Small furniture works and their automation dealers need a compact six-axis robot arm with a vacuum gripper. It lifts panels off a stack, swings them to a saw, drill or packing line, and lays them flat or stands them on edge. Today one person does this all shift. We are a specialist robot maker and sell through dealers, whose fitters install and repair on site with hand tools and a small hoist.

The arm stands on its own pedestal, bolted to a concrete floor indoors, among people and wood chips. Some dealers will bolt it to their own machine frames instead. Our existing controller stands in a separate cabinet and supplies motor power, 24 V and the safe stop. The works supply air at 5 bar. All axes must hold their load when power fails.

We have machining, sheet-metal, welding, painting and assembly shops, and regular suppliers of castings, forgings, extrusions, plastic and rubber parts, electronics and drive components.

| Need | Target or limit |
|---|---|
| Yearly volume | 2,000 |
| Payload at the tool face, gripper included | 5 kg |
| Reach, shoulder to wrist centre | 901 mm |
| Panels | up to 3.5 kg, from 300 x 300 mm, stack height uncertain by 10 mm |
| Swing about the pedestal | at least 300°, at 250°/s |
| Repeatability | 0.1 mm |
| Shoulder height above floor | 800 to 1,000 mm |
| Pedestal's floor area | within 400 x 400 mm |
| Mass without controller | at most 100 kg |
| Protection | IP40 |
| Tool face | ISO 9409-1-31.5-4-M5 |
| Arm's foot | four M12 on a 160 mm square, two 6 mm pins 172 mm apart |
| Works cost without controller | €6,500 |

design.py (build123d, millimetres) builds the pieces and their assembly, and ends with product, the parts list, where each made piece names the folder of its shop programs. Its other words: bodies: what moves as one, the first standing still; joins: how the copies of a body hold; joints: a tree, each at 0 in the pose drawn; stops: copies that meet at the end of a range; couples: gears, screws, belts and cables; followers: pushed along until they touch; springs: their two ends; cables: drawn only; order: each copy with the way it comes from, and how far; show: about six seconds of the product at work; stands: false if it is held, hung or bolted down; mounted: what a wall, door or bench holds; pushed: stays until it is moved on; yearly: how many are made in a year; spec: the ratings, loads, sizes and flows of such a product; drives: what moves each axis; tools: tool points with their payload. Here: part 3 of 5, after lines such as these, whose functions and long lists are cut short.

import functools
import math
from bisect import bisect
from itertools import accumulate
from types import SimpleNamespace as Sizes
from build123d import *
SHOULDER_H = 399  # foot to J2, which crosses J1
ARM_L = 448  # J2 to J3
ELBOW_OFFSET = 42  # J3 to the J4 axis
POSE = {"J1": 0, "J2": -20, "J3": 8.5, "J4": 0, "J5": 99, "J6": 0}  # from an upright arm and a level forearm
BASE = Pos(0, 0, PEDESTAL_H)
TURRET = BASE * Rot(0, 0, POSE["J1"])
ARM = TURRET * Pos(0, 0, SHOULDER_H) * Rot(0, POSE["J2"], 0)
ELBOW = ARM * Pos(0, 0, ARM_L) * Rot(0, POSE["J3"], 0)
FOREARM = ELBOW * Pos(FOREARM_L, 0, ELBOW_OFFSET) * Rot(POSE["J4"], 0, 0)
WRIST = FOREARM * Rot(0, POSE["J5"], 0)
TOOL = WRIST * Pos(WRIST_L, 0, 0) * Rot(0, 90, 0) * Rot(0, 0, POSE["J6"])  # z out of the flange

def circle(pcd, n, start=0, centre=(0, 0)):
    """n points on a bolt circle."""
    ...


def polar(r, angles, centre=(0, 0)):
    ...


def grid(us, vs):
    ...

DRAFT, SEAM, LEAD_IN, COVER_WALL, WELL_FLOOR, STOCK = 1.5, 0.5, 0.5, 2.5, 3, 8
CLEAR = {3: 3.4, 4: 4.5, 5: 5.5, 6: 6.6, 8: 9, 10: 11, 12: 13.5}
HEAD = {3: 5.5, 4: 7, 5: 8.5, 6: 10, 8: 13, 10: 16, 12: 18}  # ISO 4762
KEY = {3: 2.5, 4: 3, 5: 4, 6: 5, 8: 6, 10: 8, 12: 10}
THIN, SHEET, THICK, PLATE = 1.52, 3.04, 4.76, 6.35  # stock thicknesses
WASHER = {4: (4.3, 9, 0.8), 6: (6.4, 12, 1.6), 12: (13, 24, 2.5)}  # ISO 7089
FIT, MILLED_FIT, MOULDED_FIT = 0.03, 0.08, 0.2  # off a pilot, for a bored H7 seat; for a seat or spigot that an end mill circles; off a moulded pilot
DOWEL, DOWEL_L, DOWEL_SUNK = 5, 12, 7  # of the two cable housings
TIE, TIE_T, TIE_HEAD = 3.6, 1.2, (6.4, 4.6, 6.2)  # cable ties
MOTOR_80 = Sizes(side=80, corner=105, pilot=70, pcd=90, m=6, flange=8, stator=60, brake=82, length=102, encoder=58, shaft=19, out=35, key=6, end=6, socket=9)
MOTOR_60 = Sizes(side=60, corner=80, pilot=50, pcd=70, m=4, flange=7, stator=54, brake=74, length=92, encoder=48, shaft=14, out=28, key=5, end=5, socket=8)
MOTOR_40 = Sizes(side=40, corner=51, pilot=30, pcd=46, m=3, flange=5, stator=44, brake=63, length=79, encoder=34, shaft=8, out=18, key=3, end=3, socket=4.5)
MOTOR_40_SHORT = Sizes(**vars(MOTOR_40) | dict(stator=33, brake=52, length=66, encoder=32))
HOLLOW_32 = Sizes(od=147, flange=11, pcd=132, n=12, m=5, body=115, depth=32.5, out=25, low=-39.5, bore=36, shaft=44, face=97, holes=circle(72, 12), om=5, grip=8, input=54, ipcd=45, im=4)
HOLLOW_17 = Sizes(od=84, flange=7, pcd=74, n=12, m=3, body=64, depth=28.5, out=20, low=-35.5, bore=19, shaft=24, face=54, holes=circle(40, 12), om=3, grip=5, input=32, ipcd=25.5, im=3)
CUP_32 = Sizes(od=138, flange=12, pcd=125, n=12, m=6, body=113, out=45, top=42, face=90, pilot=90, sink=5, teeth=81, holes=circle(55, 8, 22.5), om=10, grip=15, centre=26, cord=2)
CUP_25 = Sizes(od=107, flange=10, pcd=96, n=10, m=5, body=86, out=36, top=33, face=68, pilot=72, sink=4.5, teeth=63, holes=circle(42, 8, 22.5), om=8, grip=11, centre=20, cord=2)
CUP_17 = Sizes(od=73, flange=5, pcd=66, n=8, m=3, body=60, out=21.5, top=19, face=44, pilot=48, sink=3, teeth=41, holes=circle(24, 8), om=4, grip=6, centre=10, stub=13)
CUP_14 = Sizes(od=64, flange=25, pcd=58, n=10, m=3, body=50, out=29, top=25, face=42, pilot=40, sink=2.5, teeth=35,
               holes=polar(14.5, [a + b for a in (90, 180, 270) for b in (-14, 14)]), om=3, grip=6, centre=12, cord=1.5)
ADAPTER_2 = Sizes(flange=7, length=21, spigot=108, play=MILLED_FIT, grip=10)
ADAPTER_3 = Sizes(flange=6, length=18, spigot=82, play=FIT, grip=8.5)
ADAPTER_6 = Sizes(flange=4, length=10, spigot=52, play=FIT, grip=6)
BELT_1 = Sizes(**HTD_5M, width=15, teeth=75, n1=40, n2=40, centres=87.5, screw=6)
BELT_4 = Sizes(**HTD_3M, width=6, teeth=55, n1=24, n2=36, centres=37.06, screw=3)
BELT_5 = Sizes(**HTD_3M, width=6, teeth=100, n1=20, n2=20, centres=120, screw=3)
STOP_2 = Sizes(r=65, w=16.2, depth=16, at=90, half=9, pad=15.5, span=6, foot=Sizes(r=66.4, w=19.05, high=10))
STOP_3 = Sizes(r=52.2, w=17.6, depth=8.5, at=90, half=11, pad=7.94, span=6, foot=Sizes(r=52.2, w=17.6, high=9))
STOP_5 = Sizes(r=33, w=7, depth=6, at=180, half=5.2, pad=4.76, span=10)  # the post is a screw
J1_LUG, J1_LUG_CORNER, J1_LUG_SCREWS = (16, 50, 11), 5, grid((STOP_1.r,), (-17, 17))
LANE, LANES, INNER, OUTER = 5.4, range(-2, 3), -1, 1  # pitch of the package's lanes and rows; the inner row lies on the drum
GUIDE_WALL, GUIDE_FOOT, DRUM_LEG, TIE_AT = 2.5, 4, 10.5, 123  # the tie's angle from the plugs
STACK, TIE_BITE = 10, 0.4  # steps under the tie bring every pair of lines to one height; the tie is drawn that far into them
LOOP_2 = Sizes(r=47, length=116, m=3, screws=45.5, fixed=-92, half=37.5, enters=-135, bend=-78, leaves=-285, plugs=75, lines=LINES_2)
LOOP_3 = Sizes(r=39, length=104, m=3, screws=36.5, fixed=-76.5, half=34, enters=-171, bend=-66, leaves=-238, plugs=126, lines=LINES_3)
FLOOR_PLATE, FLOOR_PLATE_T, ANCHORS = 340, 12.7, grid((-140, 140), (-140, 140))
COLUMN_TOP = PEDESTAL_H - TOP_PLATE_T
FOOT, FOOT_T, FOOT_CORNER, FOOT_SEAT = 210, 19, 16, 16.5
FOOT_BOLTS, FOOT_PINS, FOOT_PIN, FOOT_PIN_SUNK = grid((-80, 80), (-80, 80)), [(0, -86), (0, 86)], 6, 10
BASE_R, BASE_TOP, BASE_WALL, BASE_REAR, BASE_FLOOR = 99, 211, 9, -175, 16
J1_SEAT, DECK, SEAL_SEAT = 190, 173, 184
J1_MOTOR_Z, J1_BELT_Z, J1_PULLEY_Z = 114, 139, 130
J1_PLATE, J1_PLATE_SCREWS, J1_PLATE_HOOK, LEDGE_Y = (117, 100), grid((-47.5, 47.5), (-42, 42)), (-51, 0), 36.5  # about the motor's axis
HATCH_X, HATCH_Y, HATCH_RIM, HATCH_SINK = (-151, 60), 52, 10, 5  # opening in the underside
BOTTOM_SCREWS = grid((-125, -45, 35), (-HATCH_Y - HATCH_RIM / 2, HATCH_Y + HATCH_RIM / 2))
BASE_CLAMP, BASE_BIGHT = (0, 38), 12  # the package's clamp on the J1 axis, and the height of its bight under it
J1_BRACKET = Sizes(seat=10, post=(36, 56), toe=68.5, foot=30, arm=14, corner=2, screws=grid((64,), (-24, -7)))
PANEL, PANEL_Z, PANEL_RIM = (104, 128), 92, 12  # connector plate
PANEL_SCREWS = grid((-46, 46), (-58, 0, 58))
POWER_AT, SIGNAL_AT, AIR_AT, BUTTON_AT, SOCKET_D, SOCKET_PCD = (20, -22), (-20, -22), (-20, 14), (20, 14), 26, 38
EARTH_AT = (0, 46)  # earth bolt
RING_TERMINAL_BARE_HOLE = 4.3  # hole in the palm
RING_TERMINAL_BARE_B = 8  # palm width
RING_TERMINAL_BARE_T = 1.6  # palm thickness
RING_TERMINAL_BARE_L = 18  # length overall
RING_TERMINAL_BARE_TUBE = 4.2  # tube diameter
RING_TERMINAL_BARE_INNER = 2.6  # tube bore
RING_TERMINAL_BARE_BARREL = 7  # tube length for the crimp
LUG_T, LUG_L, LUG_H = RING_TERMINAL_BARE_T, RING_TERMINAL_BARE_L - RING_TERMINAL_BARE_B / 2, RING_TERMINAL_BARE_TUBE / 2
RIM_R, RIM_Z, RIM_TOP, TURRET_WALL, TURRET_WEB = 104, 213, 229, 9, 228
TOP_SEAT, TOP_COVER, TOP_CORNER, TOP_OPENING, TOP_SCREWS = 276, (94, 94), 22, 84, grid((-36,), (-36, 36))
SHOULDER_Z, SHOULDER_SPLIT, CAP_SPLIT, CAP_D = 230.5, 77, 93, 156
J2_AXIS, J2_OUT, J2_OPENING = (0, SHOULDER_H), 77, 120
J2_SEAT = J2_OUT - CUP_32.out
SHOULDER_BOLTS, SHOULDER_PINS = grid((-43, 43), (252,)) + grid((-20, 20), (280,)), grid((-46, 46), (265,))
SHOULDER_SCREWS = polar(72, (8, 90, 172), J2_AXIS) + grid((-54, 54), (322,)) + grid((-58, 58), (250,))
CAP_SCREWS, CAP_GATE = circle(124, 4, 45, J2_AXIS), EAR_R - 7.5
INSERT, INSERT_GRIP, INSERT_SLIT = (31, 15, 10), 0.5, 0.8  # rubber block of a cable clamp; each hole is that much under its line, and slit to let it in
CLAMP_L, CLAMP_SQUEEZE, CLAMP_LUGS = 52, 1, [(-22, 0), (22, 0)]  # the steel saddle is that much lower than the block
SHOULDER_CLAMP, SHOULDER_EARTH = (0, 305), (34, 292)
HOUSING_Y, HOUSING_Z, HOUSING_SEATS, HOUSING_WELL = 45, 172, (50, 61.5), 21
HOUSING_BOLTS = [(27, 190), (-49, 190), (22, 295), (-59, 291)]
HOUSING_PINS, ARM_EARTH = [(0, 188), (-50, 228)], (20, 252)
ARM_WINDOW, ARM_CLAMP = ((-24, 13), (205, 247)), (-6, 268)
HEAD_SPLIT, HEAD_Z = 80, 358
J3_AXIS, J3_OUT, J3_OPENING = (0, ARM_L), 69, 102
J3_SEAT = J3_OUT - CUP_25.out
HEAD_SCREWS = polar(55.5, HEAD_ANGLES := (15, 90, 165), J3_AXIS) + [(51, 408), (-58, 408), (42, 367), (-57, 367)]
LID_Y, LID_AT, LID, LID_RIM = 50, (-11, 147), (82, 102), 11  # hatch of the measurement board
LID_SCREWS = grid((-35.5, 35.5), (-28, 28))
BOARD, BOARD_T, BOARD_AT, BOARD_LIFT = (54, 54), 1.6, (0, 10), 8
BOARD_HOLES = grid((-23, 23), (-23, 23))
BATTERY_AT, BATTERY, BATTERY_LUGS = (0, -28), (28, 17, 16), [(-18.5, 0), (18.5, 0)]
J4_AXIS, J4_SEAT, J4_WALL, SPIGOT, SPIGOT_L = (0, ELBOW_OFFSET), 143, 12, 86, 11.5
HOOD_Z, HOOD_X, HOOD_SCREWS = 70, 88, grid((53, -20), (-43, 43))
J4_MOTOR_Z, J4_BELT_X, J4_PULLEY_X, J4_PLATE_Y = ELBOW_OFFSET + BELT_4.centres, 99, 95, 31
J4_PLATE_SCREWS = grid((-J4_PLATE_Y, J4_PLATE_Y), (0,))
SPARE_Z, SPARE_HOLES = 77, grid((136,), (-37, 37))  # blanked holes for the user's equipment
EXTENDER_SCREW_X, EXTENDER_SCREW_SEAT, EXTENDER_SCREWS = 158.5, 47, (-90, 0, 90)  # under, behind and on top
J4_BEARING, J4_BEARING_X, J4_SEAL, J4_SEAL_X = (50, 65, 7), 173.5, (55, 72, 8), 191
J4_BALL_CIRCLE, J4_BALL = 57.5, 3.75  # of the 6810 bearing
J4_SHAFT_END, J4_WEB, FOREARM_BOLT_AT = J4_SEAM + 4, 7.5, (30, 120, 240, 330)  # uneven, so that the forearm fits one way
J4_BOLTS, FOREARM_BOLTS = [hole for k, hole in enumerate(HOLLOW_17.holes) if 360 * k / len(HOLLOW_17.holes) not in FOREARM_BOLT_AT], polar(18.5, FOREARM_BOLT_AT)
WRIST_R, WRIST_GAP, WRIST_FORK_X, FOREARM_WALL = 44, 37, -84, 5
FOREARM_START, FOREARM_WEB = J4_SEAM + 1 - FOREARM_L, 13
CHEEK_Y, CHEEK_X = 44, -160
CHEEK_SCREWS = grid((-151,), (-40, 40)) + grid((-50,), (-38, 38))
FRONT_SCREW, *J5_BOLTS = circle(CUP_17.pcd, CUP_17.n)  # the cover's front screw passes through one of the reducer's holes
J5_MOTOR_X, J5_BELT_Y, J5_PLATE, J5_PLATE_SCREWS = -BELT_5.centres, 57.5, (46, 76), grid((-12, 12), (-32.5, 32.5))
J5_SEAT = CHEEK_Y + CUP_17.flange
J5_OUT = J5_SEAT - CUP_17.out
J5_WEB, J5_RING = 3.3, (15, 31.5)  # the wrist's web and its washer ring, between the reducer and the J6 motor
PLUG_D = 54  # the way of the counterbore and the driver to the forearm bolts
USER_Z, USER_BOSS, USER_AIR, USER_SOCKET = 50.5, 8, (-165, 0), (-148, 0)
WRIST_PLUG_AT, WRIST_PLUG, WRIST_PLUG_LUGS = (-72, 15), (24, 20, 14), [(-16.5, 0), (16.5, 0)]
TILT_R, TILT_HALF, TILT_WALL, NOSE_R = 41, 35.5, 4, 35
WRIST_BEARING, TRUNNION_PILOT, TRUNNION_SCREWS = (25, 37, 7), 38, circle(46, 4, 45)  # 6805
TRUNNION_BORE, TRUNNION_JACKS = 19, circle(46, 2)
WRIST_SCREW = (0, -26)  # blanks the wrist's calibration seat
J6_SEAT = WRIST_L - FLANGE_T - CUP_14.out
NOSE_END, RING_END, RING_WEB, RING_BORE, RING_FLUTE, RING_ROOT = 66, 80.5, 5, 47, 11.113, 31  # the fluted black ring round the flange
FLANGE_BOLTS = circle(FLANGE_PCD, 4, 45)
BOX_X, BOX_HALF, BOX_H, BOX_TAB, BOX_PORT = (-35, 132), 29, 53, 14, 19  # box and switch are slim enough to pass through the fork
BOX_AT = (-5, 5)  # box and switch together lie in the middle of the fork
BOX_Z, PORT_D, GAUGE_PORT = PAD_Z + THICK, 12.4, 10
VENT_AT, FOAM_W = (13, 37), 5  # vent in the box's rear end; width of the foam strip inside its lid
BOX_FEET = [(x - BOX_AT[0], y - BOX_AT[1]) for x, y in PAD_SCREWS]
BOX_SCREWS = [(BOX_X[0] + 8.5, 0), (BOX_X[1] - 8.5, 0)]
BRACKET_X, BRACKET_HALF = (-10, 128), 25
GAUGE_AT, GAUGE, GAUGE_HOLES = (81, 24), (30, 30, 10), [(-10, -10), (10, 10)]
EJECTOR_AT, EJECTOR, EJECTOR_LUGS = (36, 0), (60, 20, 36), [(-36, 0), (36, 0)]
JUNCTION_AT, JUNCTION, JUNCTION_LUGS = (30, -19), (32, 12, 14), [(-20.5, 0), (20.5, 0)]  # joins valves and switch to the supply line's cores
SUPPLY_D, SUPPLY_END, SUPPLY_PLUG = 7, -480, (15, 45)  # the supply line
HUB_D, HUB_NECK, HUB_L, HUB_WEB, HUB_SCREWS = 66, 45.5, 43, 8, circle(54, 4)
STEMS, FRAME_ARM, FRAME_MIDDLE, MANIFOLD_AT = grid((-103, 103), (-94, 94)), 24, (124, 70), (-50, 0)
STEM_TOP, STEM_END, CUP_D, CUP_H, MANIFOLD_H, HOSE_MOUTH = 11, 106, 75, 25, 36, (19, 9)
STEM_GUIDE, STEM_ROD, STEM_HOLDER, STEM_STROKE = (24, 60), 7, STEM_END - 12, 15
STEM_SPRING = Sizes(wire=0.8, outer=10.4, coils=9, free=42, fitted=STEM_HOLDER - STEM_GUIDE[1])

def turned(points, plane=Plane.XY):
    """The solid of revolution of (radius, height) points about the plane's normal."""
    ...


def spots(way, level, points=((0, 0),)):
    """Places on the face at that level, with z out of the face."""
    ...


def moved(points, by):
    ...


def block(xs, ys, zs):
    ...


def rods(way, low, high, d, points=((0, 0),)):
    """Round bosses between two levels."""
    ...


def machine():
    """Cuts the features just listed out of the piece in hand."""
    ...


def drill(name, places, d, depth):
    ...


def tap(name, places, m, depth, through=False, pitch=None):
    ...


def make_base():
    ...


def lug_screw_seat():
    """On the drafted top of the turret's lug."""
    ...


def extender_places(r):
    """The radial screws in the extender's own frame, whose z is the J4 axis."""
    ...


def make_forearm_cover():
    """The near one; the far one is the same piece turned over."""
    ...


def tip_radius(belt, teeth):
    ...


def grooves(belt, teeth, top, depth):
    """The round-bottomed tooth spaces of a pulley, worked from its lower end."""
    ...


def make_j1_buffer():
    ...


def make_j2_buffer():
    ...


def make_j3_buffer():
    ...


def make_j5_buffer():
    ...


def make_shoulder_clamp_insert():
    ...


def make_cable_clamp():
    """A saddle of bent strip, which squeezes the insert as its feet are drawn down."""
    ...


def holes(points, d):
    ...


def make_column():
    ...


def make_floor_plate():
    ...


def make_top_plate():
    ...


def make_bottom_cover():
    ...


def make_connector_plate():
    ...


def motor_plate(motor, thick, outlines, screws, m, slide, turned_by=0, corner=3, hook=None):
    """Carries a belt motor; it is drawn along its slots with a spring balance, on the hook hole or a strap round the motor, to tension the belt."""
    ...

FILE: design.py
def make_j1_motor_plate():
    return motor_plate(MOTOR_80, PLATE, [J1_PLATE], J1_PLATE_SCREWS, 6, 4, corner=10, hook=J1_PLATE_HOOK)


def make_j4_motor_plate():
    return motor_plate(MOTOR_40, SHEET, [(42, 42), (2 * J4_PLATE_Y + 13, 16)], J4_PLATE_SCREWS, 4, 3, 90)


def make_j5_motor_plate():
    return motor_plate(MOTOR_40, SHEET, [J5_PLATE], J5_PLATE_SCREWS, 4, 4)


def make_board_hatch():
    with BuildPart() as hatch:
        with BuildSketch():
            RectangleRounded(*LID, 9)
        extrude(amount=THICK)
        drill("screws", spots("+Z", THICK, LID_SCREWS), CLEAR[4], THICK)
        tap("board and battery", spots("+Z", THICK, moved(BOARD_HOLES, BOARD_AT) + moved(BATTERY_LUGS, BATTERY_AT)), 3, THICK, through=True)
        machine()
    return hatch.part


def make_measurement_board():
    with BuildPart() as board:
        with BuildSketch():
            Rectangle(*BOARD)
            holes(BOARD_HOLES, 3.2)
        extrude(amount=BOARD_T)
    return board.part


def make_box_bracket():
    with BuildPart() as bracket:
        with BuildSketch():
            with Locations((sum(BRACKET_X) / 2, 0)):
                RectangleRounded(BRACKET_X[1] - BRACKET_X[0], 2 * BRACKET_HALF, 4)
        extrude(amount=THICK)
        drill("screws", spots("+Z", THICK, BOX_FEET), CLEAR[4], THICK)
        tap("ejector", spots("+Z", THICK, moved(EJECTOR_LUGS, EJECTOR_AT)), 4, THICK, through=True)
        tap("connector", spots("+Z", THICK, moved(JUNCTION_LUGS, JUNCTION_AT)), 3, THICK, through=True)
        machine()
    return bracket.part


def make_box_tray():
    length, high = BOX_X[1] - BOX_X[0], BOX_H - THIN
    with BuildPart() as tray:
        with BuildSketch(Plane.XZ):
            with Locations((sum(BOX_X) / 2, high / 2)):
                RectangleRounded(length, high, 2 * THIN)
                RectangleRounded(length - 2 * THIN, high - 2 * THIN, THIN, mode=Mode.SUBTRACT)
            with Locations((sum(BOX_X) / 2, high)):
                Rectangle(length - 2 * BOX_TAB, 4 * THIN, mode=Mode.SUBTRACT)
        extrude(amount=BOX_HALF - 2 * THIN, both=True)
        add(rods("Z", 0, THIN, CLEAR[4], BOX_FEET + moved(EJECTOR_LUGS, EJECTOR_AT)) + rods("X", *BOX_X, PORT_D, [(0, BOX_PORT)]) + rods("X", BOX_X[0], 0, PORT_D, [VENT_AT]), mode=Mode.SUBTRACT)
        add(rods("Z", 0, THIN, CLEAR[3], moved(JUNCTION_LUGS, JUNCTION_AT)), mode=Mode.SUBTRACT)
        drill("clinch nuts", spots("+Z", high, BOX_SCREWS), 4.2, THIN)
        machine()
    return tray.part


def make_box_lid():
    with BuildPart() as lid:
        with BuildSketch(Plane.YZ.offset(BOX_X[0])):
            RectangleRounded(2 * BOX_HALF, 2 * BOX_H, 2 * THIN)
            RectangleRounded(2 * (BOX_HALF - THIN), 2 * (BOX_H - THIN), THIN, mode=Mode.SUBTRACT)
            Rectangle(4 * BOX_HALF, 2 * BOX_H, align=(Align.CENTER, Align.MAX), mode=Mode.SUBTRACT)
        extrude(amount=BOX_X[1] - BOX_X[0])
        add(rods("Z", 0, BOX_H, CLEAR[3], BOX_SCREWS) + rods("Y", -BOX_HALF, 0, GAUGE_PORT, [GAUGE_AT]) + rods("Y", -BOX_HALF, 0, CLEAR[3], moved(GAUGE_HOLES, GAUGE_AT)), mode=Mode.SUBTRACT)
    return lid.part


def make_lid_foam():
    """Closes the slot between tray and lid, along one lower side and up both ends; drawn pressed. The other side's is the same piece turned round."""
    with BuildPart() as foam:
        add(block(BOX_X, (BOX_HALF - 2 * THIN, BOX_HALF - THIN), (0, BOX_H - THIN - 1)))
        add(block((BOX_X[0] + FOAM_W, BOX_X[1] - FOAM_W), (0, BOX_HALF), (FOAM_W, BOX_H)), mode=Mode.SUBTRACT)
    return foam.part


def make_gripper_frame():
    with BuildPart() as frame:
        with BuildSketch():
            RectangleRounded(*FRAME_MIDDLE, 10)
            for end in STEMS[2:]:
                SlotCenterPoint((0, 0), end, FRAME_ARM)
            holes(STEMS, PORT_D)
            holes(HUB_SCREWS, 6.4)
            holes([(0, 0)], 30)
        extrude(amount=PLATE)
        tap("manifold", spots("+Z", PLATE, [MANIFOLD_AT]), 6, PLATE, through=True)
        machine()
    return frame.part


# ---------------------------------------------------------------- bought drives
def barrel(d, low, high, mode=Mode.ADD):
    add(rods("Z", low, high, d), mode=mode)


def motor_block(motor, low, high):
    """A length of the square body, its corners cut back for the screw heads."""
    across = motor.pcd - HEAD[motor.m] - 1.2
    with BuildPart() as length:
        with BuildSketch(Plane.XY.offset(low)):
            Rectangle(motor.side, motor.side)
            Rectangle(across, across, rotation=45, mode=Mode.INTERSECT)
        extrude(amount=high - low)
    return length.part


def power_socket(motor):
    """Middle and size of the keyed angle plug for phases, earth and brake, in the motor's frame; its lead leaves along y."""
    return (motor.side / 2 + motor.socket / 2, 0, 6 - motor.stator), (motor.socket, 2 * motor.socket + 2, 12)


def encoder_socket(motor):
    return (motor.encoder / 2 + motor.socket / 2 - 1, 0, -motor.brake - 5), (motor.socket + 2, 2 * motor.socket, 10)


def motor_stator(motor):
    with BuildPart() as case:
        with BuildSketch():
            Rectangle(motor.side, motor.side)
            Circle(motor.corner / 2, mode=Mode.INTERSECT)
            holes(circle(motor.pcd, 4, 45), CLEAR[motor.m] - 0.2)
        extrude(amount=-motor.flange)
        add(motor_block(motor, -motor.stator, -motor.flange))
        barrel(motor.pilot - FIT, 0, 2.5)
        with Locations(power_socket(motor)[0]):
            Box(*power_socket(motor)[1])
        barrel(motor.side / 2 + 1, 5 - motor.stator, -motor.flange - 1, Mode.SUBTRACT)
        barrel(motor.shaft + 0.1, -motor.stator, 3, Mode.SUBTRACT)
    return case.part


def keyway(d, key, low, high, play=0.0):
    return block((0, d / 2 + 0.4 * key + 4 * play), (-key / 2 - play, key / 2 + play), (low, high))


def motor_rotor(motor):
    with BuildPart() as rotor:
        barrel(motor.shaft, -motor.brake - 6, motor.out)
        barrel(motor.side / 2, 6 - motor.stator, -motor.flange - 2)  # magnets
        add(keyway(motor.shaft, motor.key, 6, motor.out))
        barrel(motor.end, motor.out - 3 * motor.end, motor.out, Mode.SUBTRACT)
    return rotor.part


def motor_brake(motor):
    with BuildPart() as brake:
        add(motor_block(motor, -motor.brake, -motor.stator))
        barrel(motor.shaft + 0.6, -motor.brake, -motor.stator, Mode.SUBTRACT)
    return brake.part


def motor_encoder(motor):
    with BuildPart() as can:
        barrel(motor.encoder, -motor.length, -motor.brake)
        fillet(can.edges().group_by(Axis.Z)[0], 3)
        with Locations(encoder_socket(motor)[0]):
            Box(*encoder_socket(motor)[1])
        barrel(motor.shaft + 0.6, -motor.brake - 7, -motor.brake, Mode.SUBTRACT)
    return can.part


def cup_housing(unit):
    """The rigid toothed ring, with the outer ring of the crossed-roller bearing."""
    ring, race = unit.teeth / 2 + 0.3, unit.face / 2 + 0.3
    step = unit.out - unit.grip - 2.3
    inside = [(ring, -unit.sink)] if unit is not CUP_17 else [(ring, -1), (MOTOR_40.shaft / 2 + 0.05, -1), (MOTOR_40.shaft / 2 + 0.05, -unit.sink)]
    outside = [(unit.od / 2, unit.flange)] + [((unit.body - FIT) / 2, z) for z in (unit.flange, unit.top) if unit.top > unit.flange]
    with BuildPart() as housing:
        add(turned([*inside, ((unit.pilot - FIT) / 2, -unit.sink), ((unit.pilot - FIT) / 2, 0), (unit.od / 2, 0), *outside, (race, unit.top), (race, step), (ring, step)]))
        add(rods("Z", 0, unit.flange, CLEAR[unit.m], circle(unit.pcd, unit.n)), mode=Mode.SUBTRACT)
    return housing.part


def cup_output(unit):
    """The flexible cup with the output flange."""
    r, face, disc, low = unit.teeth / 2, (unit.face - FIT) / 2, unit.out - unit.grip - 2, 0 if unit is CUP_17 else 1 - unit.sink
    with BuildPart() as cup:
        add(turned([(r - 0.8, low), (r, low), (r, disc), (face, disc), (face, unit.out - 0.4), (face - 0.4, unit.out), (unit.centre / 2, unit.out), (unit.centre / 2, disc), (r - 0.8, disc)]))
        add(rods("Z", unit.out - unit.grip, unit.out, unit.om, unit.holes), mode=Mode.SUBTRACT)
    return cup.part


def wave_generator(unit, motor, a):
    end = motor.out - a.length
    with BuildPart() as plug:
        barrel(unit.teeth - 2.2, 1 - unit.sink, end - 2)  # the oval plug in its flexible bearing
        barrel(motor.shaft + 12, -unit.sink, end + 3)
        barrel(motor.shaft + FIT, -unit.sink, end, Mode.SUBTRACT)
        add(keyway(motor.shaft, motor.key, -unit.sink, end, FIT), mode=Mode.SUBTRACT)
        barrel(CLEAR[motor.end], end, end + 3, Mode.SUBTRACT)
    return plug.part


def make_j5_wave_generator():
    with BuildPart() as plug:
        barrel(CUP_17.teeth - 2.2, 0, 8)
        barrel(MOTOR_40.shaft, -CUP_17.stub, 0)
        add(keyway(MOTOR_40.shaft, MOTOR_40.key, -CUP_17.stub, -CUP_17.sink - 1))
    return plug.part


def hollow_housing(unit):
    r, race, top = (unit.body - FIT) / 2, unit.face / 2 + 0.4, unit.out - 3
    with BuildPart() as housing:
        add(turned([(unit.shaft / 2 + 0.4, -unit.depth), (r - 0.8, -unit.depth), (r, 0.8 - unit.depth), (r, 0), (unit.od / 2, 0), (unit.od / 2, unit.flange), (r, unit.flange), (r, top),
                    (race, top), (race, 2), (unit.shaft / 2 + 0.4, 2)]))
        add(rods("Z", 0, unit.flange, CLEAR[unit.m], circle(unit.pcd, unit.n)), mode=Mode.SUBTRACT)
    return housing.part


def hollow_output(unit):
    with BuildPart() as disc:
        barrel(unit.face - FIT, 2.3, unit.out)
        barrel(unit.shaft + 0.8, 0, unit.out, Mode.SUBTRACT)
        add(rods("Z", unit.out - unit.grip, unit.out, unit.om, unit.holes), mode=Mode.SUBTRACT)
    return disc.part


def hollow_input(unit):
    with BuildPart() as shaft:
        barrel(unit.shaft, unit.low, unit.out - 1)
        barrel(unit.input - FIT, unit.low, -unit.depth - 0.4)
        barrel(unit.bore, unit.low, unit.out, Mode.SUBTRACT)
        add(rods("Z", unit.low, unit.low + 5.5, unit.im, circle(unit.ipcd, 6)), mode=Mode.SUBTRACT)
    return shaft.part


def motor_pulley(belt, motor):
    """Flanged, keyed, with a set screw opposite the key; the belt's middle is at z = 0."""
    r, half = tip_radius(belt, belt.n1), belt.width / 2 + 0.5
    with BuildPart() as pulley:
        barrel(2 * r, -half, half)
        grooves(belt, belt.n1, -half, 2 * half)
        machine()
        barrel(2 * r + 3.5, half, half + belt.rim)
        barrel(2 * r + 3.5, -half - belt.rim, -half)
        barrel(motor.shaft + FIT, -20, 20, Mode.SUBTRACT)
        add([keyway(motor.shaft, motor.key, -20, 20, FIT), *rods("X", -r - 1, 0, belt.screw)], mode=Mode.SUBTRACT)
    return pulley.part


def belt_run(belt):
    """Pitch radii, the slant of the runs and their length."""
    r1, r2 = (n * belt.pitch / (2 * math.pi) for n in (belt.n1, belt.n2))
    slant = math.asin((r1 - r2) / belt.centres)
    return r1, r2, slant, belt.centres * math.cos(slant)


def mesh_angles(belt):
    """How far the two pulleys are turned so that the belt's teeth lie in their grooves."""
    r1, r2, slant, run = belt_run(belt)
    first = 90 - math.degrees(slant)
    return round(first, 4) % (360 / belt.n1), round(first - math.degrees(-run % belt.pitch / r2), 4) % (360 / belt.n2)


def timing_belt(belt):
    """Round the motor pulley at the origin and the reducer pulley on +x."""
    r1, r2, slant, run = belt_run(belt)

    def point(s, h):
        for x, r, start, sweep in ((belt.centres, r2, math.pi / 2 - slant, math.pi - 2 * slant), (0, r1, slant - math.pi / 2, math.pi + 2 * slant)):
            if s < run + r * sweep:
                t, back = start - max(s - run, 0) / r, max(run - s, 0)
                return (x + (r + h) * math.cos(t) - back * math.sin(t), (r + h) * math.sin(t) + back * math.cos(t))
            s -= run + r * sweep
        return point(s, h)

    w, loop = belt.groove / 2 - 0.15, 2 * run + r1 * (math.pi + 2 * slant) + r2 * (math.pi - 2 * slant)
    tooth = [(-w, 0), (-0.7 * w, 0.7), (0, 0.92), (0.7 * w, 0.7), (w, 0)]
    top = [(x + (r + belt.back) * math.sin(slant), (r + belt.back) * math.cos(slant)) for x, r in ((0, r1), (belt.centres, r2))]
    low = [(x, -y) for x, y in top]
    with BuildPart() as band:
        with BuildSketch():
            with BuildLine():
                Line(*top)
                ThreePointArc(top[1], (belt.centres + r2 + belt.back, 0), low[1])
                Line(*low)
                ThreePointArc(low[0], (-r1 - belt.back, 0), top[0])
            make_face()
            Polygon(*[point((k * loop / belt.teeth + u) % loop, 0.02 - belt.land - f * belt.deep) for k in range(belt.teeth) for u, f in tooth][::-1], align=None, mode=Mode.SUBTRACT)
        extrude(amount=belt.width / 2, both=True)
    return band.part


# ---------------------------------------------------------------- standard parts
CAP, BUTTON, GRUB, SEMS = "ISO4762", "ISO7380", "ISO4026", "socket cap screw with captive washer"


def hexagon(across, low, high):
    with BuildPart() as prism:
        with BuildSketch(Plane.XY.offset(low)):
            RegularPolygon(across / 2, 6, major_radius=False)
        extrude(amount=high - low)
    return prism.part


@functools.cache
def screw(standard, m, length):
    r, c = m / 2, 0.12 * m
    shank = [(0, -length), (r - c, -length), (r, c - length), (r, 0)]
    head, top, key = {"ISO4762": ([(HEAD[m] / 2, 0), (HEAD[m] / 2, 0.9 * m), (HEAD[m] / 2 - 0.1 * m, m)], m, KEY[m]),
                      "ISO7380": ([(0.95 * m, 0), (0.95 * m, 0.1 * m), (0.75 * m, 0.36 * m), (0.42 * m, 0.55 * m)], 0.55 * m, 0.63 * m),
                      "ISO4026": ([], 0, 0.5 * m)}[CAP if standard == SEMS else standard]
    with BuildPart() as part:
        add(turned([*shank, *head, (0, top)]))
        if standard == SEMS:
            barrel(WASHER[m][1], -WASHER[m][2], 0)
        add(hexagon(key, top - 0.45 * m, top), mode=Mode.SUBTRACT)
    return part.part


def ring(inside, outside, low, high):
    with BuildPart() as part:
        barrel(outside, low, high)
        barrel(inside, low, high, Mode.SUBTRACT)
    return part.part


def dowel(d, length):
    with BuildPart() as pin:
        barrel(d, 0, length)
        chamfer(pin.edges().filter_by(GeomType.CIRCLE), 0.5)
    return pin.part


def o_ring(unit):
    with BuildPart() as part:
        Torus((unit.pilot + unit.cord) / 2, unit.cord / 2)
    return part.part


def revolved(points, *extras):
    with BuildPart() as part:
        add([turned(points), *extras])
    return part.part


def make_j1_sealing_ring():
    r = SEAL_SEAT / 2
    return revolved([(r - 4, BASE_TOP - 8), (r + 0.2, BASE_TOP - 8), (r + 0.2, BASE_TOP + 0.2), (r + 5, RIM_Z), (r + 2, RIM_Z), (r - 4, BASE_TOP - 1)])


def j4_ball_row(play=0.0):
    return Pos(0, 0, J4_BEARING[2] / 2) * Solid.make_torus(J4_BALL_CIRCLE / 2, J4_BALL / 2 + play)


def make_j4_bearing_inner_ring():
    with BuildPart() as inner:
        barrel(J4_BALL_CIRCLE - 0.6 * J4_BALL, 0, J4_BEARING[2])
        barrel(J4_BEARING[0], 0, J4_BEARING[2], Mode.SUBTRACT)
        add(j4_ball_row(0.02 * J4_BALL), mode=Mode.SUBTRACT)  # raceway
    return inner.part


def make_j4_bearing_outer_ring():
    with BuildPart() as outer:
        barrel(J4_BEARING[1], 0, J4_BEARING[2])
        barrel(J4_BALL_CIRCLE + 0.6 * J4_BALL, 0, J4_BEARING[2], Mode.SUBTRACT)
        add(j4_ball_row())
    return outer.part


def make_j4_shaft_seal():
    r, outside, width = J4_SEAL[0] / 2, J4_SEAL[1] + 0.25, J4_SEAL[2]
    return revolved([(outside / 2 - 2, 0), (outside / 2, 0), (outside / 2, width), (r + 1, width), (r, 3), (r, 2), (r + 2.5, 2), (r + 3, width - 2), (outside / 2 - 2, width - 2)])


def make_cable_socket():
    with BuildPart() as socket:
        with BuildSketch():
            RectangleRounded(35, 35, 4)
            holes(circle(SOCKET_PCD, 4, 45), CLEAR[3])
        extrude(amount=3)
        barrel(SOCKET_D, -12, 22)
        barrel(SOCKET_D - 4, 8, 22, Mode.SUBTRACT)
        add(block((-1.5, 1.5), (SOCKET_D / 2 - 4, SOCKET_D / 2 - 1), (8, 22)))  # key
    return socket.part


def fitting(hole, thread, reach, across, nose, height):
    """A fitting, gland or socket that screws in: hexagon on z = 0, thread below."""
    outline = [(hole / 2, -reach), (thread / 2, -reach), (thread / 2, 0), (nose / 2, 0), (nose / 2, height - 3), (nose / 2 - 1.5, height - 3), (nose / 2 - 1.5, height), (hole / 2, height)]
    with BuildPart() as part:
        add([turned(outline), hexagon(across, 0, 4)])
        barrel(hole, -reach, height, Mode.SUBTRACT)
    return part.part


def make_user_air_fitting():
    """A bulkhead union: a push-in end on each side of the wall, with a stop for the tube between them."""
    with BuildPart() as union:
        add(fitting(4.1, 10, USER_BOSS, 12, 10, 15))
        add([ring(4.1, 8, -USER_BOSS - 6, -USER_BOSS), ring(2.5, 5, 0, 2)])
    return union.part


def cable_tie(w, h, corner=0.3):
    """Drawn tight round a bundle that reaches from x = 0 to w and is h wide, with its tail cut off."""
    with BuildPart() as tie:
        with BuildSketch():
            with Locations((w / 2, 0)):
                RectangleRounded(w + 2 * TIE_T, h + 2 * TIE_T, corner + TIE_T)
                RectangleRounded(w, h, corner, mode=Mode.SUBTRACT)
        extrude(amount=TIE / 2, both=True)
        with Locations((w + TIE_T - TIE_HEAD[0] / 2 - corner, (h + TIE_HEAD[1]) / 2)):
            Box(*TIE_HEAD)
    return tie.part


def nut(m, across, high):
    with BuildPart() as part:
        add(hexagon(across, 0, high))
        barrel(m, 0, high, Mode.SUBTRACT)
    return part.part


def make_brake_button():
    """The cap lies sunk in its guard collar."""
    return revolved([(0, -18), (5, -18), (5, -8), (6, -8), (6, 0), (7.4, 0), (7.4, 9), (6.2, 9), (6.2, 3), (4.5, 3), (4.5, 5), (0, 5)], hexagon(15, 0, 2.5))


def make_hole_plug():
    """Rubber, with a lip that springs out behind the wall and covers the scatter of the cast hole."""
    r, wall = PLUG_D / 2, FOREARM_WALL + 1.1
    return revolved([(0, 0), (r - 4, 0), (r - 4, -wall - 3), (r - 1, -wall - 3), (r + 1.6, -wall - 0.6), (r + 1.6, -wall), (r + 0.3, -wall), (r + 0.3, 0), (r + 2, 0), (r + 2, 2), (0, 2)])


def make_cable_bush():
    """Its barb snaps behind the trunnion."""
    r, grip = TRUNNION_BORE / 2 - 0.05, CHEEK_Y + 3.1 - TILT_HALF + WRIST_BEARING[2]
    return revolved([(r - 1, -grip - 2), (r - 0.3, -grip - 2), (r + 0.5, -grip - 0.3), (r + 0.5, -grip), (r, -grip), (r, 0), (r + 2, 0), (r + 2, 1.5), (r, 1.5), (r - 1, 0.5)])


def make_ring_terminal_bare_lug():
    end = RING_TERMINAL_BARE_L - RING_TERMINAL_BARE_B / 2
    with BuildPart() as lug:
        with BuildSketch():
            Circle(RING_TERMINAL_BARE_B / 2)
            with Locations((RING_TERMINAL_BARE_B / 4, 0)):
                Rectangle(RING_TERMINAL_BARE_B / 2 + 0.2, RING_TERMINAL_BARE_B)
            Circle(RING_TERMINAL_BARE_HOLE / 2, mode=Mode.SUBTRACT)
        extrude(amount=RING_TERMINAL_BARE_T)
        with BuildSketch(Plane.YZ.offset(RING_TERMINAL_BARE_B / 2)):  # the flat palm opens into the tube
            with Locations((0, RING_TERMINAL_BARE_T / 2)):
                RectangleRounded(RING_TERMINAL_BARE_B, RING_TERMINAL_BARE_T, 0.2 * RING_TERMINAL_BARE_T)
        with BuildSketch(Plane.YZ.offset(end - RING_TERMINAL_BARE_BARREL)):
            with Locations((0, RING_TERMINAL_BARE_TUBE / 2)):
                RectangleRounded(RING_TERMINAL_BARE_TUBE, RING_TERMINAL_BARE_TUBE, RING_TERMINAL_BARE_TUBE / 2 - 0.02)  # as good as round
        loft()
        with BuildSketch(Plane.YZ.offset(end - RING_TERMINAL_BARE_BARREL)):
            with Locations((0, RING_TERMINAL_BARE_TUBE / 2)):
                Circle(RING_TERMINAL_BARE_TUBE / 2)
        extrude(amount=RING_TERMINAL_BARE_BARREL)
        with BuildSketch(Plane.YZ.offset(end)):
            with Locations((0, RING_TERMINAL_BARE_TUBE / 2)):
                Circle(RING_TERMINAL_BARE_INNER / 2)
        extrude(amount=-RING_TERMINAL_BARE_BARREL, mode=Mode.SUBTRACT)
        with Locations((end - RING_TERMINAL_BARE_BARREL + 1.3, 0, RING_TERMINAL_BARE_TUBE)):
            Cylinder(0.8, RING_TERMINAL_BARE_TUBE, mode=Mode.SUBTRACT)  # to see that the wire is home
    return lug.part


def make_clinch_nut():
    return revolved([(1.5, -0.9), (2.1, -0.9), (2.1, 0), (3.15, 0), (3.15, 1.5), (1.5, 1.5)])


def make_box_vent():
    """Its sintered cap lets out the ejector's exhaust."""
    return revolved([(0, 0), (4, 0), (4, -9), (6, -9), (6, 0), (7, 0), (7, 7), (6, 8), (0, 8)], hexagon(15, 0, 4))


def washer(m):
    inside, outside, thick = WASHER[m]
    return ring(inside, outside, 0, thick)


def felt_ring(opening, thick):
    """Wipes the gap between two links; drawn unpressed."""
    return ring(opening + 4, opening + 16, 0, thick)


def lugged(size, lugs, m, thick):
    """A block on two screw lugs."""
    with BuildPart() as part:
        with BuildSketch():
            SlotCenterToCenter(lugs[1][0] - lugs[0][0], 2.6 * m)
            holes(lugs, CLEAR[m])
        extrude(amount=thick)
        with BuildSketch():
            RectangleRounded(size[0], size[1], 2)
        extrude(amount=size[2])
    return part.part


def make_vacuum_switch():
    with BuildPart() as case:
        with BuildSketch():
            RectangleRounded(GAUGE[0], GAUGE[1], 2)
        extrude(amount=GAUGE[2])
        barrel(9, -9, 0)
        add([*rods("Z", 0, 7.5, 3, GAUGE_HOLES), block((-12, 12), (-5, 12), (GAUGE[2] - 1, GAUGE[2]))], mode=Mode.SUBTRACT)
        add(rods("Z", GAUGE[2], GAUGE[2] + 0.5, 4.5, grid((-8, 0, 8), (-10,))))  # keys
    return case.part


def make_vacuum_switch_display():
    with BuildPart() as glass:
        add(block((-12, 12), (-5, 12), (GAUGE[2] - 1, GAUGE[2])))
    return glass.part


def make_supply_plug():
    """M12, A-coded, to IEC 61076-2-101"""
    r, length = SUPPLY_PLUG[0] / 2, SUPPLY_PLUG[1]
    return revolved([(0, 0), (3.5, 0), (r, 14), (r, length - 9), (6, length - 9), (6, length), (4.2, length), (4.2, length - 8), (0, length - 8)])


def make_stem_guide():
    """The threaded bush of a level compensator, with its collar; z as the gripper's."""
    under = HUB_L + PLATE
    with BuildPart() as guide:
        barrel(12, *STEM_GUIDE)
        add(hexagon(17, under, under + 5))
        barrel(STEM_ROD + 0.06, *STEM_GUIDE, Mode.SUBTRACT)
    return guide.part


def make_cup_stem():
    """The hollow plunger: its head rests on the guide, and the step inside the spring ends its stroke."""
    r, top, step = STEM_ROD / 2, STEM_GUIDE[0], STEM_GUIDE[1] + STEM_STROKE
    with BuildPart() as stem:
        add(turned([(0, STEM_TOP), (4.5, STEM_TOP), (4.5, top), (r, top), (r, step), (r + 0.7, step), (r + 0.7, STEM_HOLDER), (0, STEM_HOLDER)]))
        add([hexagon(10, top - 5, top), hexagon(13, STEM_HOLDER, STEM_END)])
        barrel(4, STEM_TOP, STEM_END, Mode.SUBTRACT)
        barrel(5, STEM_TOP, STEM_TOP + 6, Mode.SUBTRACT)
        barrel(8, STEM_END - 8, STEM_END, Mode.SUBTRACT)
    return stem.part


def make_stem_spring():
    return ring(STEM_SPRING.outer - 2 * STEM_SPRING.wire, STEM_SPRING.outer, 0, STEM_SPRING.fitted)


def make_suction_cup():
    r = CUP_D / 2
    with BuildPart() as cup:
        with BuildSketch(Plane.XZ):
            with BuildLine():
                Polyline((8, 9), (8, 0), (4, 0), (4, -7), (2, -7), (2, 14), (9, 15))
                Line((9, 15), (r - 2, CUP_H))
                Polyline((r - 2, CUP_H), (r, CUP_H), (r, CUP_H - 2))
                RadiusArc((r, CUP_H - 2), (8, 9), -90)
            make_face()
        revolve(axis=Axis.Z)
    return cup.part


def make_hose_elbow():
    reach, high = HOSE_MOUTH
    with BuildPart() as elbow:
        add(turned([(0, -4), (2.5, -4), (2.5, 0), (4, 0), (4, 3), (5.5, 3), (5.5, high + 3.5), (3.5, high + 5.5), (0, high + 5.5)]))
        add([hexagon(9, 0, 3), *rods("X", 0, reach - 3, 10, [(0, high)])])
        add([*rods("Z", -4, high, 2.5), *rods("X", 0, reach, 4.2, [(0, high)])], mode=Mode.SUBTRACT)
    return elbow.part


def make_hose_elbow_collar():
    reach, high = HOSE_MOUTH
    with BuildPart() as collar:
        add(rods("X", reach - 3, reach, 10.5, [(0, high)]))
        add(rods("X", 0, reach, 4.2, [(0, high)]), mode=Mode.SUBTRACT)
    return collar.part


def make_vacuum_manifold():
    """One inlet on top, and two outlets to each side."""
    ports = [(0, MANIFOLD_H - 8), (0, MANIFOLD_H - 20)]
    with BuildPart() as manifold:
        add([turned([(0, -6), (3, -6), (3, 0), (5, 0), (5, 5), (7, 5), (7, MANIFOLD_H), (0, MANIFOLD_H)]), hexagon(12, 0, 5), *rods("Y", -17, 17, 11, ports)])
        add([*rods("Z", 10, MANIFOLD_H, 6), *rods("Y", -17, 17, 4.2, ports)], mode=Mode.SUBTRACT)
    return manifold.part


# ---------------------------------------------------------------- where things sit
def frame(origin, x, z):
    return Plane(origin, x_dir=x, z_dir=z).location


def spin(angle):
    return Rot(0, 0, angle)


J1_UNIT = BASE * Pos(0, 0, J1_SEAT)
J1_MOTOR = BASE * Pos(-BELT_1.centres, 0, J1_MOTOR_Z)
J1_BELT = BASE * Pos(-BELT_1.centres, 0, J1_BELT_Z)
J1_LUG_SEAT = TURRET * Pos(0, 0, RIM_Z + J1_LUG[2]) * Rot(180, 0, 0)
J2_UNIT = ARM * frame((0, J2_SEAT, 0), (0, 0, 1), (0, 1, 0)) * spin(LOOP_2.plugs)
J2_LUG = ARM * frame((0, J2_SEAT + CUP_32.flange, 0), (0, 0, 1), (0, 1, 0))
J2_OUTPUT = TURRET * frame((0, J2_SEAT, SHOULDER_H), (1, 0, 0), (0, 1, 0))
J2_MOTOR = J2_UNIT * Pos(0, 0, -ADAPTER_2.length)
J3_UNIT = ELBOW * frame((0, J3_SEAT, 0), (0, 0, 1), (0, 1, 0)) * spin(LOOP_3.plugs)
J3_LUG = ELBOW * frame((0, J3_SEAT + CUP_25.flange, 0), (0, 0, 1), (0, 1, 0))
J3_OUTPUT = ARM * frame((0, J3_SEAT, ARM_L), (1, 0, 0), (0, 1, 0))
J3_MOTOR = J3_UNIT * Pos(0, 0, -ADAPTER_3.length)
J2_DRUM, J3_DRUM = (motor * Rot(0, 0, TIE_AT) for motor in (J2_MOTOR, J3_MOTOR))
J4_LINE = ELBOW * frame((0, 0, ELBOW_OFFSET), (0, 1, 0), (1, 0, 0))
J4_TURNS = J4_LINE * spin(POSE["J4"])
J4_UNIT = J4_LINE * Pos(0, 0, J4_SEAT)
J4_MOTOR = ELBOW * frame((HOOD_X - SHEET, 0, J4_MOTOR_Z), (0, -1, 0), (1, 0, 0))
J4_BELT = ELBOW * frame((J4_BELT_X, 0, J4_MOTOR_Z), (0, 0, -1), (1, 0, 0))
J5_LINE = FOREARM * frame((0, 0, 0), (1, 0, 0), (0, 1, 0))
J5_UNIT = J5_LINE * Pos(0, 0, -J5_SEAT)
J5_TURNS = J5_LINE * spin(POSE["J5"])
J5_MOTOR = FOREARM * frame((J5_MOTOR_X, -CHEEK_Y, 0), (1, 0, 0), (0, -1, 0))  # its plugs face the hole in the fork's floor
J5_BELT = FOREARM * frame((J5_MOTOR_X, -J5_BELT_Y, 0), (1, 0, 0), (0, -1, 0))
J6_UNIT = WRIST * frame((J6_SEAT, 0, 0), (0, 0, 1), (1, 0, 0))
J6_MOTOR = WRIST * frame((J6_SEAT - ADAPTER_6.length, 0, 0), (0, 1, 0), (1, 0, 0))
J1_PULLEYS = (J1_BELT * spin(mesh_angles(BELT_1)[0]), J1_UNIT * spin(mesh_angles(BELT_1)[1]))
J4_PULLEYS = (J4_BELT * spin(mesh_angles(BELT_4)[0]), J4_UNIT * spin(mesh_angles(BELT_4)[1] - 90))
J5_PULLEYS = (J5_BELT, J5_BELT * Pos(BELT_5.centres, 0, 0))
PANEL_FACE = BASE * frame((BASE_REAR, 0, PANEL_Z), (0, -1, 0), (-1, 0, 0))
HATCH = ARM * frame((LID_AT[0], LID_Y, LID_AT[1]), (1, 0, 0), (0, -1, 0))  # its inner face
PCB = HATCH * Pos(*BOARD_AT, BOARD_LIFT)
BOX = ELBOW * Pos(*BOX_AT, BOX_Z)
SWITCH = BOX * frame((GAUGE_AT[0], -BOX_HALF, GAUGE_AT[1]), (1, 0, 0), (0, -1, 0))
BOX_FRONT, BOX_REAR = (BOX * spots(way, x, [(0, BOX_PORT)])[0] for way, x in (("+X", BOX_X[1]), ("-X", BOX_X[0])))
BOX_VENT = BOX * spots("-X", BOX_X[0], [VENT_AT])[0]
MANIFOLD = TOOL * frame((*MANIFOLD_AT, HUB_L), (1, 0, 0), (0, 0, -1))
HOSE_ELBOWS = [TOOL * frame((x, y, STEM_TOP), (-x, -0.25 * y, 0) if x > 0 else (-0.3 * x, -y, 0), (0, 0, -1)) for x, y in STEMS]
PANEL_LUG = PANEL_FACE * frame((*EARTH_AT, 0), (0, -1, 0), (0, 0, -1))
SHOULDER_LUG = TURRET * frame((SHOULDER_EARTH[0], -SHOULDER_SPLIT, SHOULDER_EARTH[1]), (0, 0, -1), (0, -1, 0))
ARM_LUG = ARM * frame((ARM_EARTH[0], -HOUSING_Y, ARM_EARTH[1]), (0, 0, -1), (0, -1, 0))
WRIST_CONNECTOR = FOREARM * frame((WRIST_PLUG_AT[0], CHEEK_Y, WRIST_PLUG_AT[1]), (0, 0, 1), (0, 1, 0))
CLAMPS = (TURRET * spots("-Y", -SHOULDER_SPLIT, [SHOULDER_CLAMP])[0], ARM * spots("-Y", -HOUSING_Y, [ARM_CLAMP])[0], BASE * spots("-Y", INSERT[1] / 2, [BASE_CLAMP])[0])

IN_CLAMP = Pos(0, 0, INSERT[1] / 2) * Rot(90, 0, 0)
FLOOR_PLUG = frame((SUPPLY_END, 0, SUPPLY_PLUG[0] / 2), (0, 1, 0), (-1, 0, 0))


def on(place, way, level, points=((0, 0),)):
    return [place * spot for spot in spots(way, level, points)]


def buffer_places(place, stop, faces):
    """The two buffers on the floor of a track; place has its z out of the track."""
    return [place * spin(faces[1]), place * spin(faces[0]) * Pos(0, 0, stop.pad) * Rot(180, 0, 0)]


def beside_lug(unit):
    """A reducer's screws in the frame of its stop lug; the first and the last hold the lug."""
    return circle(unit.pcd, unit.n, 180 / unit.n)


def motor_bolts(place, motor):
    return on(place, "-Z", -motor.flange, circle(motor.pcd, 4, 45))


# Screws: the body that carries them, standard, thread, length, places.
# Those of drives, shafts and pulleys are set with thread-locker; the grease plug, motor flanges and reducer outputs with sealant.
# Those of reducers, their outputs, the forearm and the stops are class 12.9, tightened by torque; the low heads on the J5 output are 10.9, at 3 N m.
SCREWS = {
    "Foot bolt": ("base", CAP, 12, 35, on(BASE, "+Z", FOOT_SEAT + WASHER[12][2], FOOT_BOLTS)),
    "Bottom cover screw": ("base", BUTTON, 4, 8, on(BASE, "-Z", HATCH_SINK - THIN, BOTTOM_SCREWS)),
    "Connector plate screw": ("base", BUTTON, 4, 8, on(PANEL_FACE, "+Z", SHEET, PANEL_SCREWS)),
    "Socket screw": ("base", CAP, 3, 6, on(PANEL_FACE, "+Z", SHEET + 3, circle(SOCKET_PCD, 4, 45, POWER_AT) + circle(SOCKET_PCD, 4, 45, SIGNAL_AT))),
    "Earth bolt": ("base", BUTTON, 4, 10, on(PANEL_FACE, "+Z", SHEET, [EARTH_AT])),
    "J1 reducer screw": ("base", CAP, 5, 20, on(J1_UNIT, "+Z", HOLLOW_32.flange, circle(HOLLOW_32.pcd, HOLLOW_32.n))),
    "J1 motor screw": ("base", CAP, 6, 14, motor_bolts(J1_MOTOR, MOTOR_80)),
    "J1 plate screw": ("base", SEMS, 6, 16, on(J1_MOTOR, "-Z", -WASHER[6][2], J1_PLATE_SCREWS)),
    "J1 bracket screw": ("base", BUTTON, 3, 8, on(BASE, "-Z", J1_BRACKET.seat - SHEET, J1_BRACKET.screws)),
    "Base clamp screw": ("base", CAP, 3, 6, on(CLAMPS[2], "+Z", THIN, CLAMP_LUGS)),
    "J1 set screw": ("J1 rotor", GRUB, 6, 10, on(J1_PULLEYS[0], "-X", -MOTOR_80.shaft / 2 - 10)),
    "J1 pulley screw": ("J1 input", CAP, 4, 25, on(J1_PULLEYS[1], "-Z", J1_PULLEY_Z - J1_SEAT, circle(HOLLOW_32.ipcd, 6))),
    "J1 output screw": ("turret", CAP, 5, 25, on(TURRET, "+Z", TURRET_WEB + THICK, HOLLOW_32.holes)),
    "J1 lug screw": ("turret", CAP, 6, 16, on(J1_LUG_SEAT, "+Z", J1_LUG[2] - 6.3, J1_LUG_SCREWS)),
    "Turret blanking screw": ("turret", CAP, 4, 6, [TURRET * lug_screw_seat()]),
    "Top cover screw": ("turret", CAP, 3, 8, on(TURRET, "+Z", TOP_SEAT + WELL_FLOOR, TOP_SCREWS)),
    "J2 output screw": ("turret", CAP, 10, 35, on(TURRET, "+Y", CAP_SPLIT + THICK, moved(CUP_32.holes, J2_AXIS))),
    "Shoulder cap screw": ("turret", CAP, 4, 10, on(TURRET, "+Y", CAP_SPLIT + WELL_FLOOR, CAP_SCREWS)),
    "Shoulder housing screw": ("turret", CAP, 5, 20, on(TURRET, "-Y", -SHOULDER_SPLIT, SHOULDER_BOLTS)),
    "Shoulder cover screw": ("turret", CAP, 4, 10, on(TURRET, "-Y", -SHOULDER_SPLIT - WELL_FLOOR, SHOULDER_SCREWS)),
    "Turret earth screw": ("turret", BUTTON, 4, 8, on(SHOULDER_LUG, "+Z", LUG_T)),
    "Shoulder clamp screw": ("turret", CAP, 3, 8, on(CLAMPS[0], "+Z", THIN, CLAMP_LUGS)),
    "Arm clamp screw": ("upper arm", CAP, 3, 6, on(CLAMPS[1], "+Z", THIN, CLAMP_LUGS)),
    "Arm earth screw": ("upper arm", BUTTON, 4, 8, on(ARM_LUG, "+Z", LUG_T)),
    "J2 reducer screw": ("upper arm", CAP, 6, 30, on(J2_LUG, "+Z", 0, beside_lug(CUP_32)[1:-1])),
    "J2 lug screw": ("upper arm", CAP, 6, 40, on(J2_LUG, "+Z", STOP_2.foot.high, beside_lug(CUP_32)[::CUP_32.n - 1])),
    "J2 drum screw": ("upper arm", CAP, LOOP_2.m, 10, on(J2_MOTOR, "-Z", -GUIDE_FOOT, circle(2 * LOOP_2.screws, 2, 90))),
    "J2 motor screw": ("upper arm", CAP, 6, 16, motor_bolts(J2_MOTOR, MOTOR_80)),
    "J2 shaft screw": ("J2 rotor", CAP, 6, 16, on(J2_MOTOR, "+Z", MOTOR_80.out + 3)),
    "Board screw": ("upper arm", CAP, 3, 14, on(PCB, "+Z", BOARD_T, BOARD_HOLES)),
    "Battery screw": ("upper arm", CAP, 3, 6, on(HATCH, "+Z", 2, moved(BATTERY_LUGS, BATTERY_AT))),
    "Hatch screw": ("upper arm", BUTTON, 4, 12, on(HATCH, "-Z", -THICK, LID_SCREWS)),
    "J3 output screw": ("upper arm", CAP, 8, 25, on(ARM, "+Y", HEAD_SPLIT + THICK, moved(CUP_25.holes, J3_AXIS))),
    "Cable housing screw": ("upper arm", CAP, 6, 16, on(ARM, "-Y", -HOUSING_SEATS[0], HOUSING_BOLTS[:2])),
    "Cable housing upper screw": ("upper arm", CAP, 6, 25, on(ARM, "-Y", -HOUSING_SEATS[1], HOUSING_BOLTS[2:])),
    "Near cover screw": ("upper arm", CAP, 3, 8, on(ARM, "-Y", -HEAD_SPLIT - WELL_FLOOR, HEAD_SCREWS)),
    "Far cover screw": ("upper arm", CAP, 3, 8, on(ARM, "+Y", HEAD_SPLIT + WELL_FLOOR, HEAD_SCREWS)),
    "J3 reducer screw": ("elbow", CAP, 5, 25, on(J3_LUG, "+Z", 0, beside_lug(CUP_25)[1:-1])),
    "J3 lug screw": ("elbow", CAP, 5, 35, on(J3_LUG, "+Z", STOP_3.foot.high, beside_lug(CUP_25)[::CUP_25.n - 1])),
    "J3 drum screw": ("elbow", CAP, LOOP_3.m, 10, on(J3_MOTOR, "-Z", -GUIDE_FOOT, circle(2 * LOOP_3.screws, 2, 90))),
    "J3 motor screw": ("elbow", CAP, 4, 14, motor_bolts(J3_MOTOR, MOTOR_60)),
    "J3 shaft screw": ("J3 rotor", CAP, 5, 14, on(J3_MOTOR, "+Z", MOTOR_60.out + 3)),
    "J4 reducer screw": ("elbow", CAP, 3, 14, on(J4_UNIT, "+Z", HOLLOW_17.flange, circle(HOLLOW_17.pcd, HOLLOW_17.n))),
    "J4 motor screw": ("elbow", CAP, 3, 8, motor_bolts(J4_MOTOR, MOTOR_40)),
    "J4 plate screw": ("elbow", SEMS, 4, 10, on(J4_MOTOR, "-Z", -WASHER[4][2], J4_PLATE_SCREWS)),
    "J4 set screw": ("J4 rotor", GRUB, 3, 4, on(J4_PULLEYS[0], "-X", -MOTOR_40.shaft / 2 - 4)),
    "J4 pulley screw": ("J4 input", CAP, 3, 16, on(J4_PULLEYS[1], "-Z", J4_PULLEY_X - J4_SEAT, circle(HOLLOW_17.ipcd, 6))),
    "Extender screw": ("elbow", CAP, 4, 10, [J4_LINE * p for p in extender_places(EXTENDER_SCREW_SEAT)]),
    "Elbow blanking screw": ("elbow", BUTTON, 3, 5, on(ELBOW, "+Z", SPARE_Z, SPARE_HOLES)),
    "Elbow cover screw": ("elbow", CAP, 3, 8, on(ELBOW, "+Z", HOOD_Z + WELL_FLOOR, HOOD_SCREWS)),
    "Box screw": ("elbow", CAP, 4, 14, on(BOX, "+Z", THIN, BOX_FEET)),
    "Ejector screw": ("elbow", CAP, 4, 10, on(BOX, "+Z", THIN + 3.5, moved(EJECTOR_LUGS, EJECTOR_AT))),
    "Box connector screw": ("elbow", CAP, 3, 10, on(BOX, "+Z", THIN + 2.5, moved(JUNCTION_LUGS, JUNCTION_AT))),
    "Switch screw": ("elbow", BUTTON, 3, 8, on(SWITCH, "-Z", -THIN, GAUGE_HOLES)),
    "Box lid screw": ("elbow", BUTTON, 3, 5, on(BOX, "+Z", BOX_H, BOX_SCREWS)),
    "J4 output screw": ("forearm", CAP, 3, 12, on(J4_TURNS, "+Z", J4_SEAT + HOLLOW_17.out + J4_WEB, J4_BOLTS)),
    "Forearm screw": ("forearm", CAP, 6, 25, on(FOREARM, "+X", FOREARM_START + FOREARM_WEB + THICK, FOREARM_BOLTS)),
    "J5 reducer screw": ("forearm", CAP, 3, 12, on(J5_UNIT, "-Z", 0, J5_BOLTS)),
    "J5 motor screw": ("forearm", CAP, 3, 8, motor_bolts(J5_MOTOR, MOTOR_40)),
    "J5 plate screw": ("forearm", SEMS, 4, 10, on(J5_MOTOR, "+Z", SHEET + WASHER[4][2], J5_PLATE_SCREWS)),
    "J5 motor set screw": ("J5 rotor", GRUB, 3, 3, on(J5_PULLEYS[0], "-X", -MOTOR_40.shaft / 2 - 3)),
    "J5 reducer set screw": ("J5 input", GRUB, 3, 3, on(J5_PULLEYS[1], "-X", -MOTOR_40.shaft / 2 - 3)),
    "Trunnion screw": ("forearm", CAP, 3, 10, on(J5_LINE, "+Z", CHEEK_Y + 3, TRUNNION_SCREWS)),
    "Belt cover screw": ("forearm", CAP, 3, 10, on(FOREARM, "-Y", -CHEEK_Y - WELL_FLOOR, CHEEK_SCREWS)),
    "Cable cover screw": ("forearm", CAP, 3, 10, on(FOREARM, "+Y", CHEEK_Y + WELL_FLOOR, CHEEK_SCREWS)),
    "Belt cover front screw": ("forearm", CAP, 3, 14, on(FOREARM, "-Y", -J5_SEAT - WELL_FLOOR, [FRONT_SCREW])),
    "Cable cover front screw": ("forearm", CAP, 3, 14, on(FOREARM, "+Y", J5_SEAT + WELL_FLOOR, [FRONT_SCREW])),
    "J5 stop screw": ("forearm", CAP, 6, 14, on(FOREARM, "+Y", CHEEK_Y, polar(STOP_5.r, [STOP_5.at]))),
    "Wrist connector screw": ("forearm", CAP, 3, 8, on(WRIST_CONNECTOR, "+Z", 2, WRIST_PLUG_LUGS)),
    "Wrist blanking screw": ("wrist", BUTTON, 3, 5, on(WRIST, "+Z", TILT_R, [WRIST_SCREW])),
    "J5 output screw": ("wrist", BUTTON, 4, 10, on(WRIST, "+Y", J5_WEB + THIN - J5_OUT, CUP_17.holes)),
    "J6 reducer screw": ("wrist", CAP, 3, 40, on(J6_UNIT, "+Z", CUP_14.flange + RING_WEB, circle(CUP_14.pcd, CUP_14.n))),
    "J6 motor screw": ("wrist", CAP, 3, 10, motor_bolts(J6_MOTOR, MOTOR_40_SHORT)),
    "J6 shaft screw": ("J6 rotor", CAP, 3, 8, on(J6_MOTOR, "+Z", MOTOR_40_SHORT.out + 3)),
    "Flange screw": ("flange", CAP, 3, 10, on(TOOL, "+Z", -3.5, CUP_14.holes)),
    "Grease plug": ("flange", GRUB, 8, 8, on(TOOL, "+Z", -4)),
    "Tool screw": ("flange", CAP, 5, 14, on(TOOL, "+Z", HUB_WEB, FLANGE_BOLTS)),
    "Frame screw": ("flange", CAP, 5, 16, on(TOOL, "+Z", HUB_L + PLATE, HUB_SCREWS)),
}


def screws(name):
    _, standard, m, length, places = SCREWS[name]
    return [place * screw(standard, m, length) for place in places]


if __name__ == "__main__":
    stator_80, stator_60, stator_40, stator_short = map(motor_stator, MOTORS := (MOTOR_80, MOTOR_60, MOTOR_40, MOTOR_40_SHORT))
    rotor_80, rotor_60, rotor_40, rotor_short = map(motor_rotor, MOTORS)
    brake_80, brake_60, brake_40, brake_short = map(motor_brake, MOTORS)
    encoder_80, encoder_60, encoder_40, encoder_short = map(motor_encoder, MOTORS)
    foot_pin, housing_pin, spacer = dowel(FOOT_PIN, 18), dowel(DOWEL, DOWEL_L), ring(3.2, 6, 0, BOARD_LIFT)
    washer_12, drum_tie = washer(12), cable_tie(GUIDE_WALL + STACK - TIE_BITE, len(LANES) * LANE)
    buffer_1, buffer_2, buffer_3, buffer_5 = make_j1_buffer(), make_j2_buffer(), make_j3_buffer(), make_j5_buffer()
    lug, cable_clamp, shoulder_insert, clinch_nut = make_ring_terminal_bare_lug(), make_cable_clamp(), make_shoulder_clamp_insert(), make_clinch_nut()
    socket, thin_nut, stem_nut, cheek = make_cable_socket(), nut(12, 18, 6), nut(12, 18, 6), make_forearm_cover()
    wrist_pulley, stem, cup, lid_foam = motor_pulley(BELT_5, MOTOR_40), make_cup_stem(), make_suction_cup(), make_lid_foam()
    hose_elbow, elbow_collar, stem_guide, stem_spring = make_hose_elbow(), make_hose_elbow_collar(), make_stem_guide(), make_stem_spring()
    assembly = Compound(children=[
        Pos(0, 0, 0) * make_floor_plate(),  # Floor plate-1
        Pos(0, 0, FLOOR_PLATE_T) * make_column(),  # Column-1
        Pos(0, 0, COLUMN_TOP) * make_top_plate(),  # Top plate-1
        *[p * foot_pin for p in on(BASE, "+Z", -FOOT_PIN_SUNK, FOOT_PINS)],  # Foot pin
        BASE * make_base(),  # Base-1
        *[p * washer_12 for p in on(BASE, "+Z", FOOT_SEAT, FOOT_BOLTS)],  # Foot washer
        BASE * Pos(0, 0, HATCH_SINK - THIN) * make_bottom_cover(),  # Bottom cover-1
        PANEL_FACE * make_connector_plate(),  # Connector plate-1
        PANEL_FACE * Pos(*POWER_AT, SHEET) * socket,  # Power socket-1
        PANEL_FACE * Pos(*SIGNAL_AT, SHEET) * socket,  # Signal socket-1
        PANEL_FACE * Pos(*AIR_AT, SHEET) * fitting(4, 12, 12, 15, 12, 14),  # Air inlet-1
        PANEL_FACE * Pos(*BUTTON_AT, SHEET) * make_brake_button(),  # Brake release button-1
        J1_UNIT * hollow_housing(HOLLOW_32),  # J1 reducer housing-1
        J1_MOTOR * make_j1_motor_plate(),  # J1 motor plate-1
        J1_BELT * timing_belt(BELT_1),  # J1 belt-1
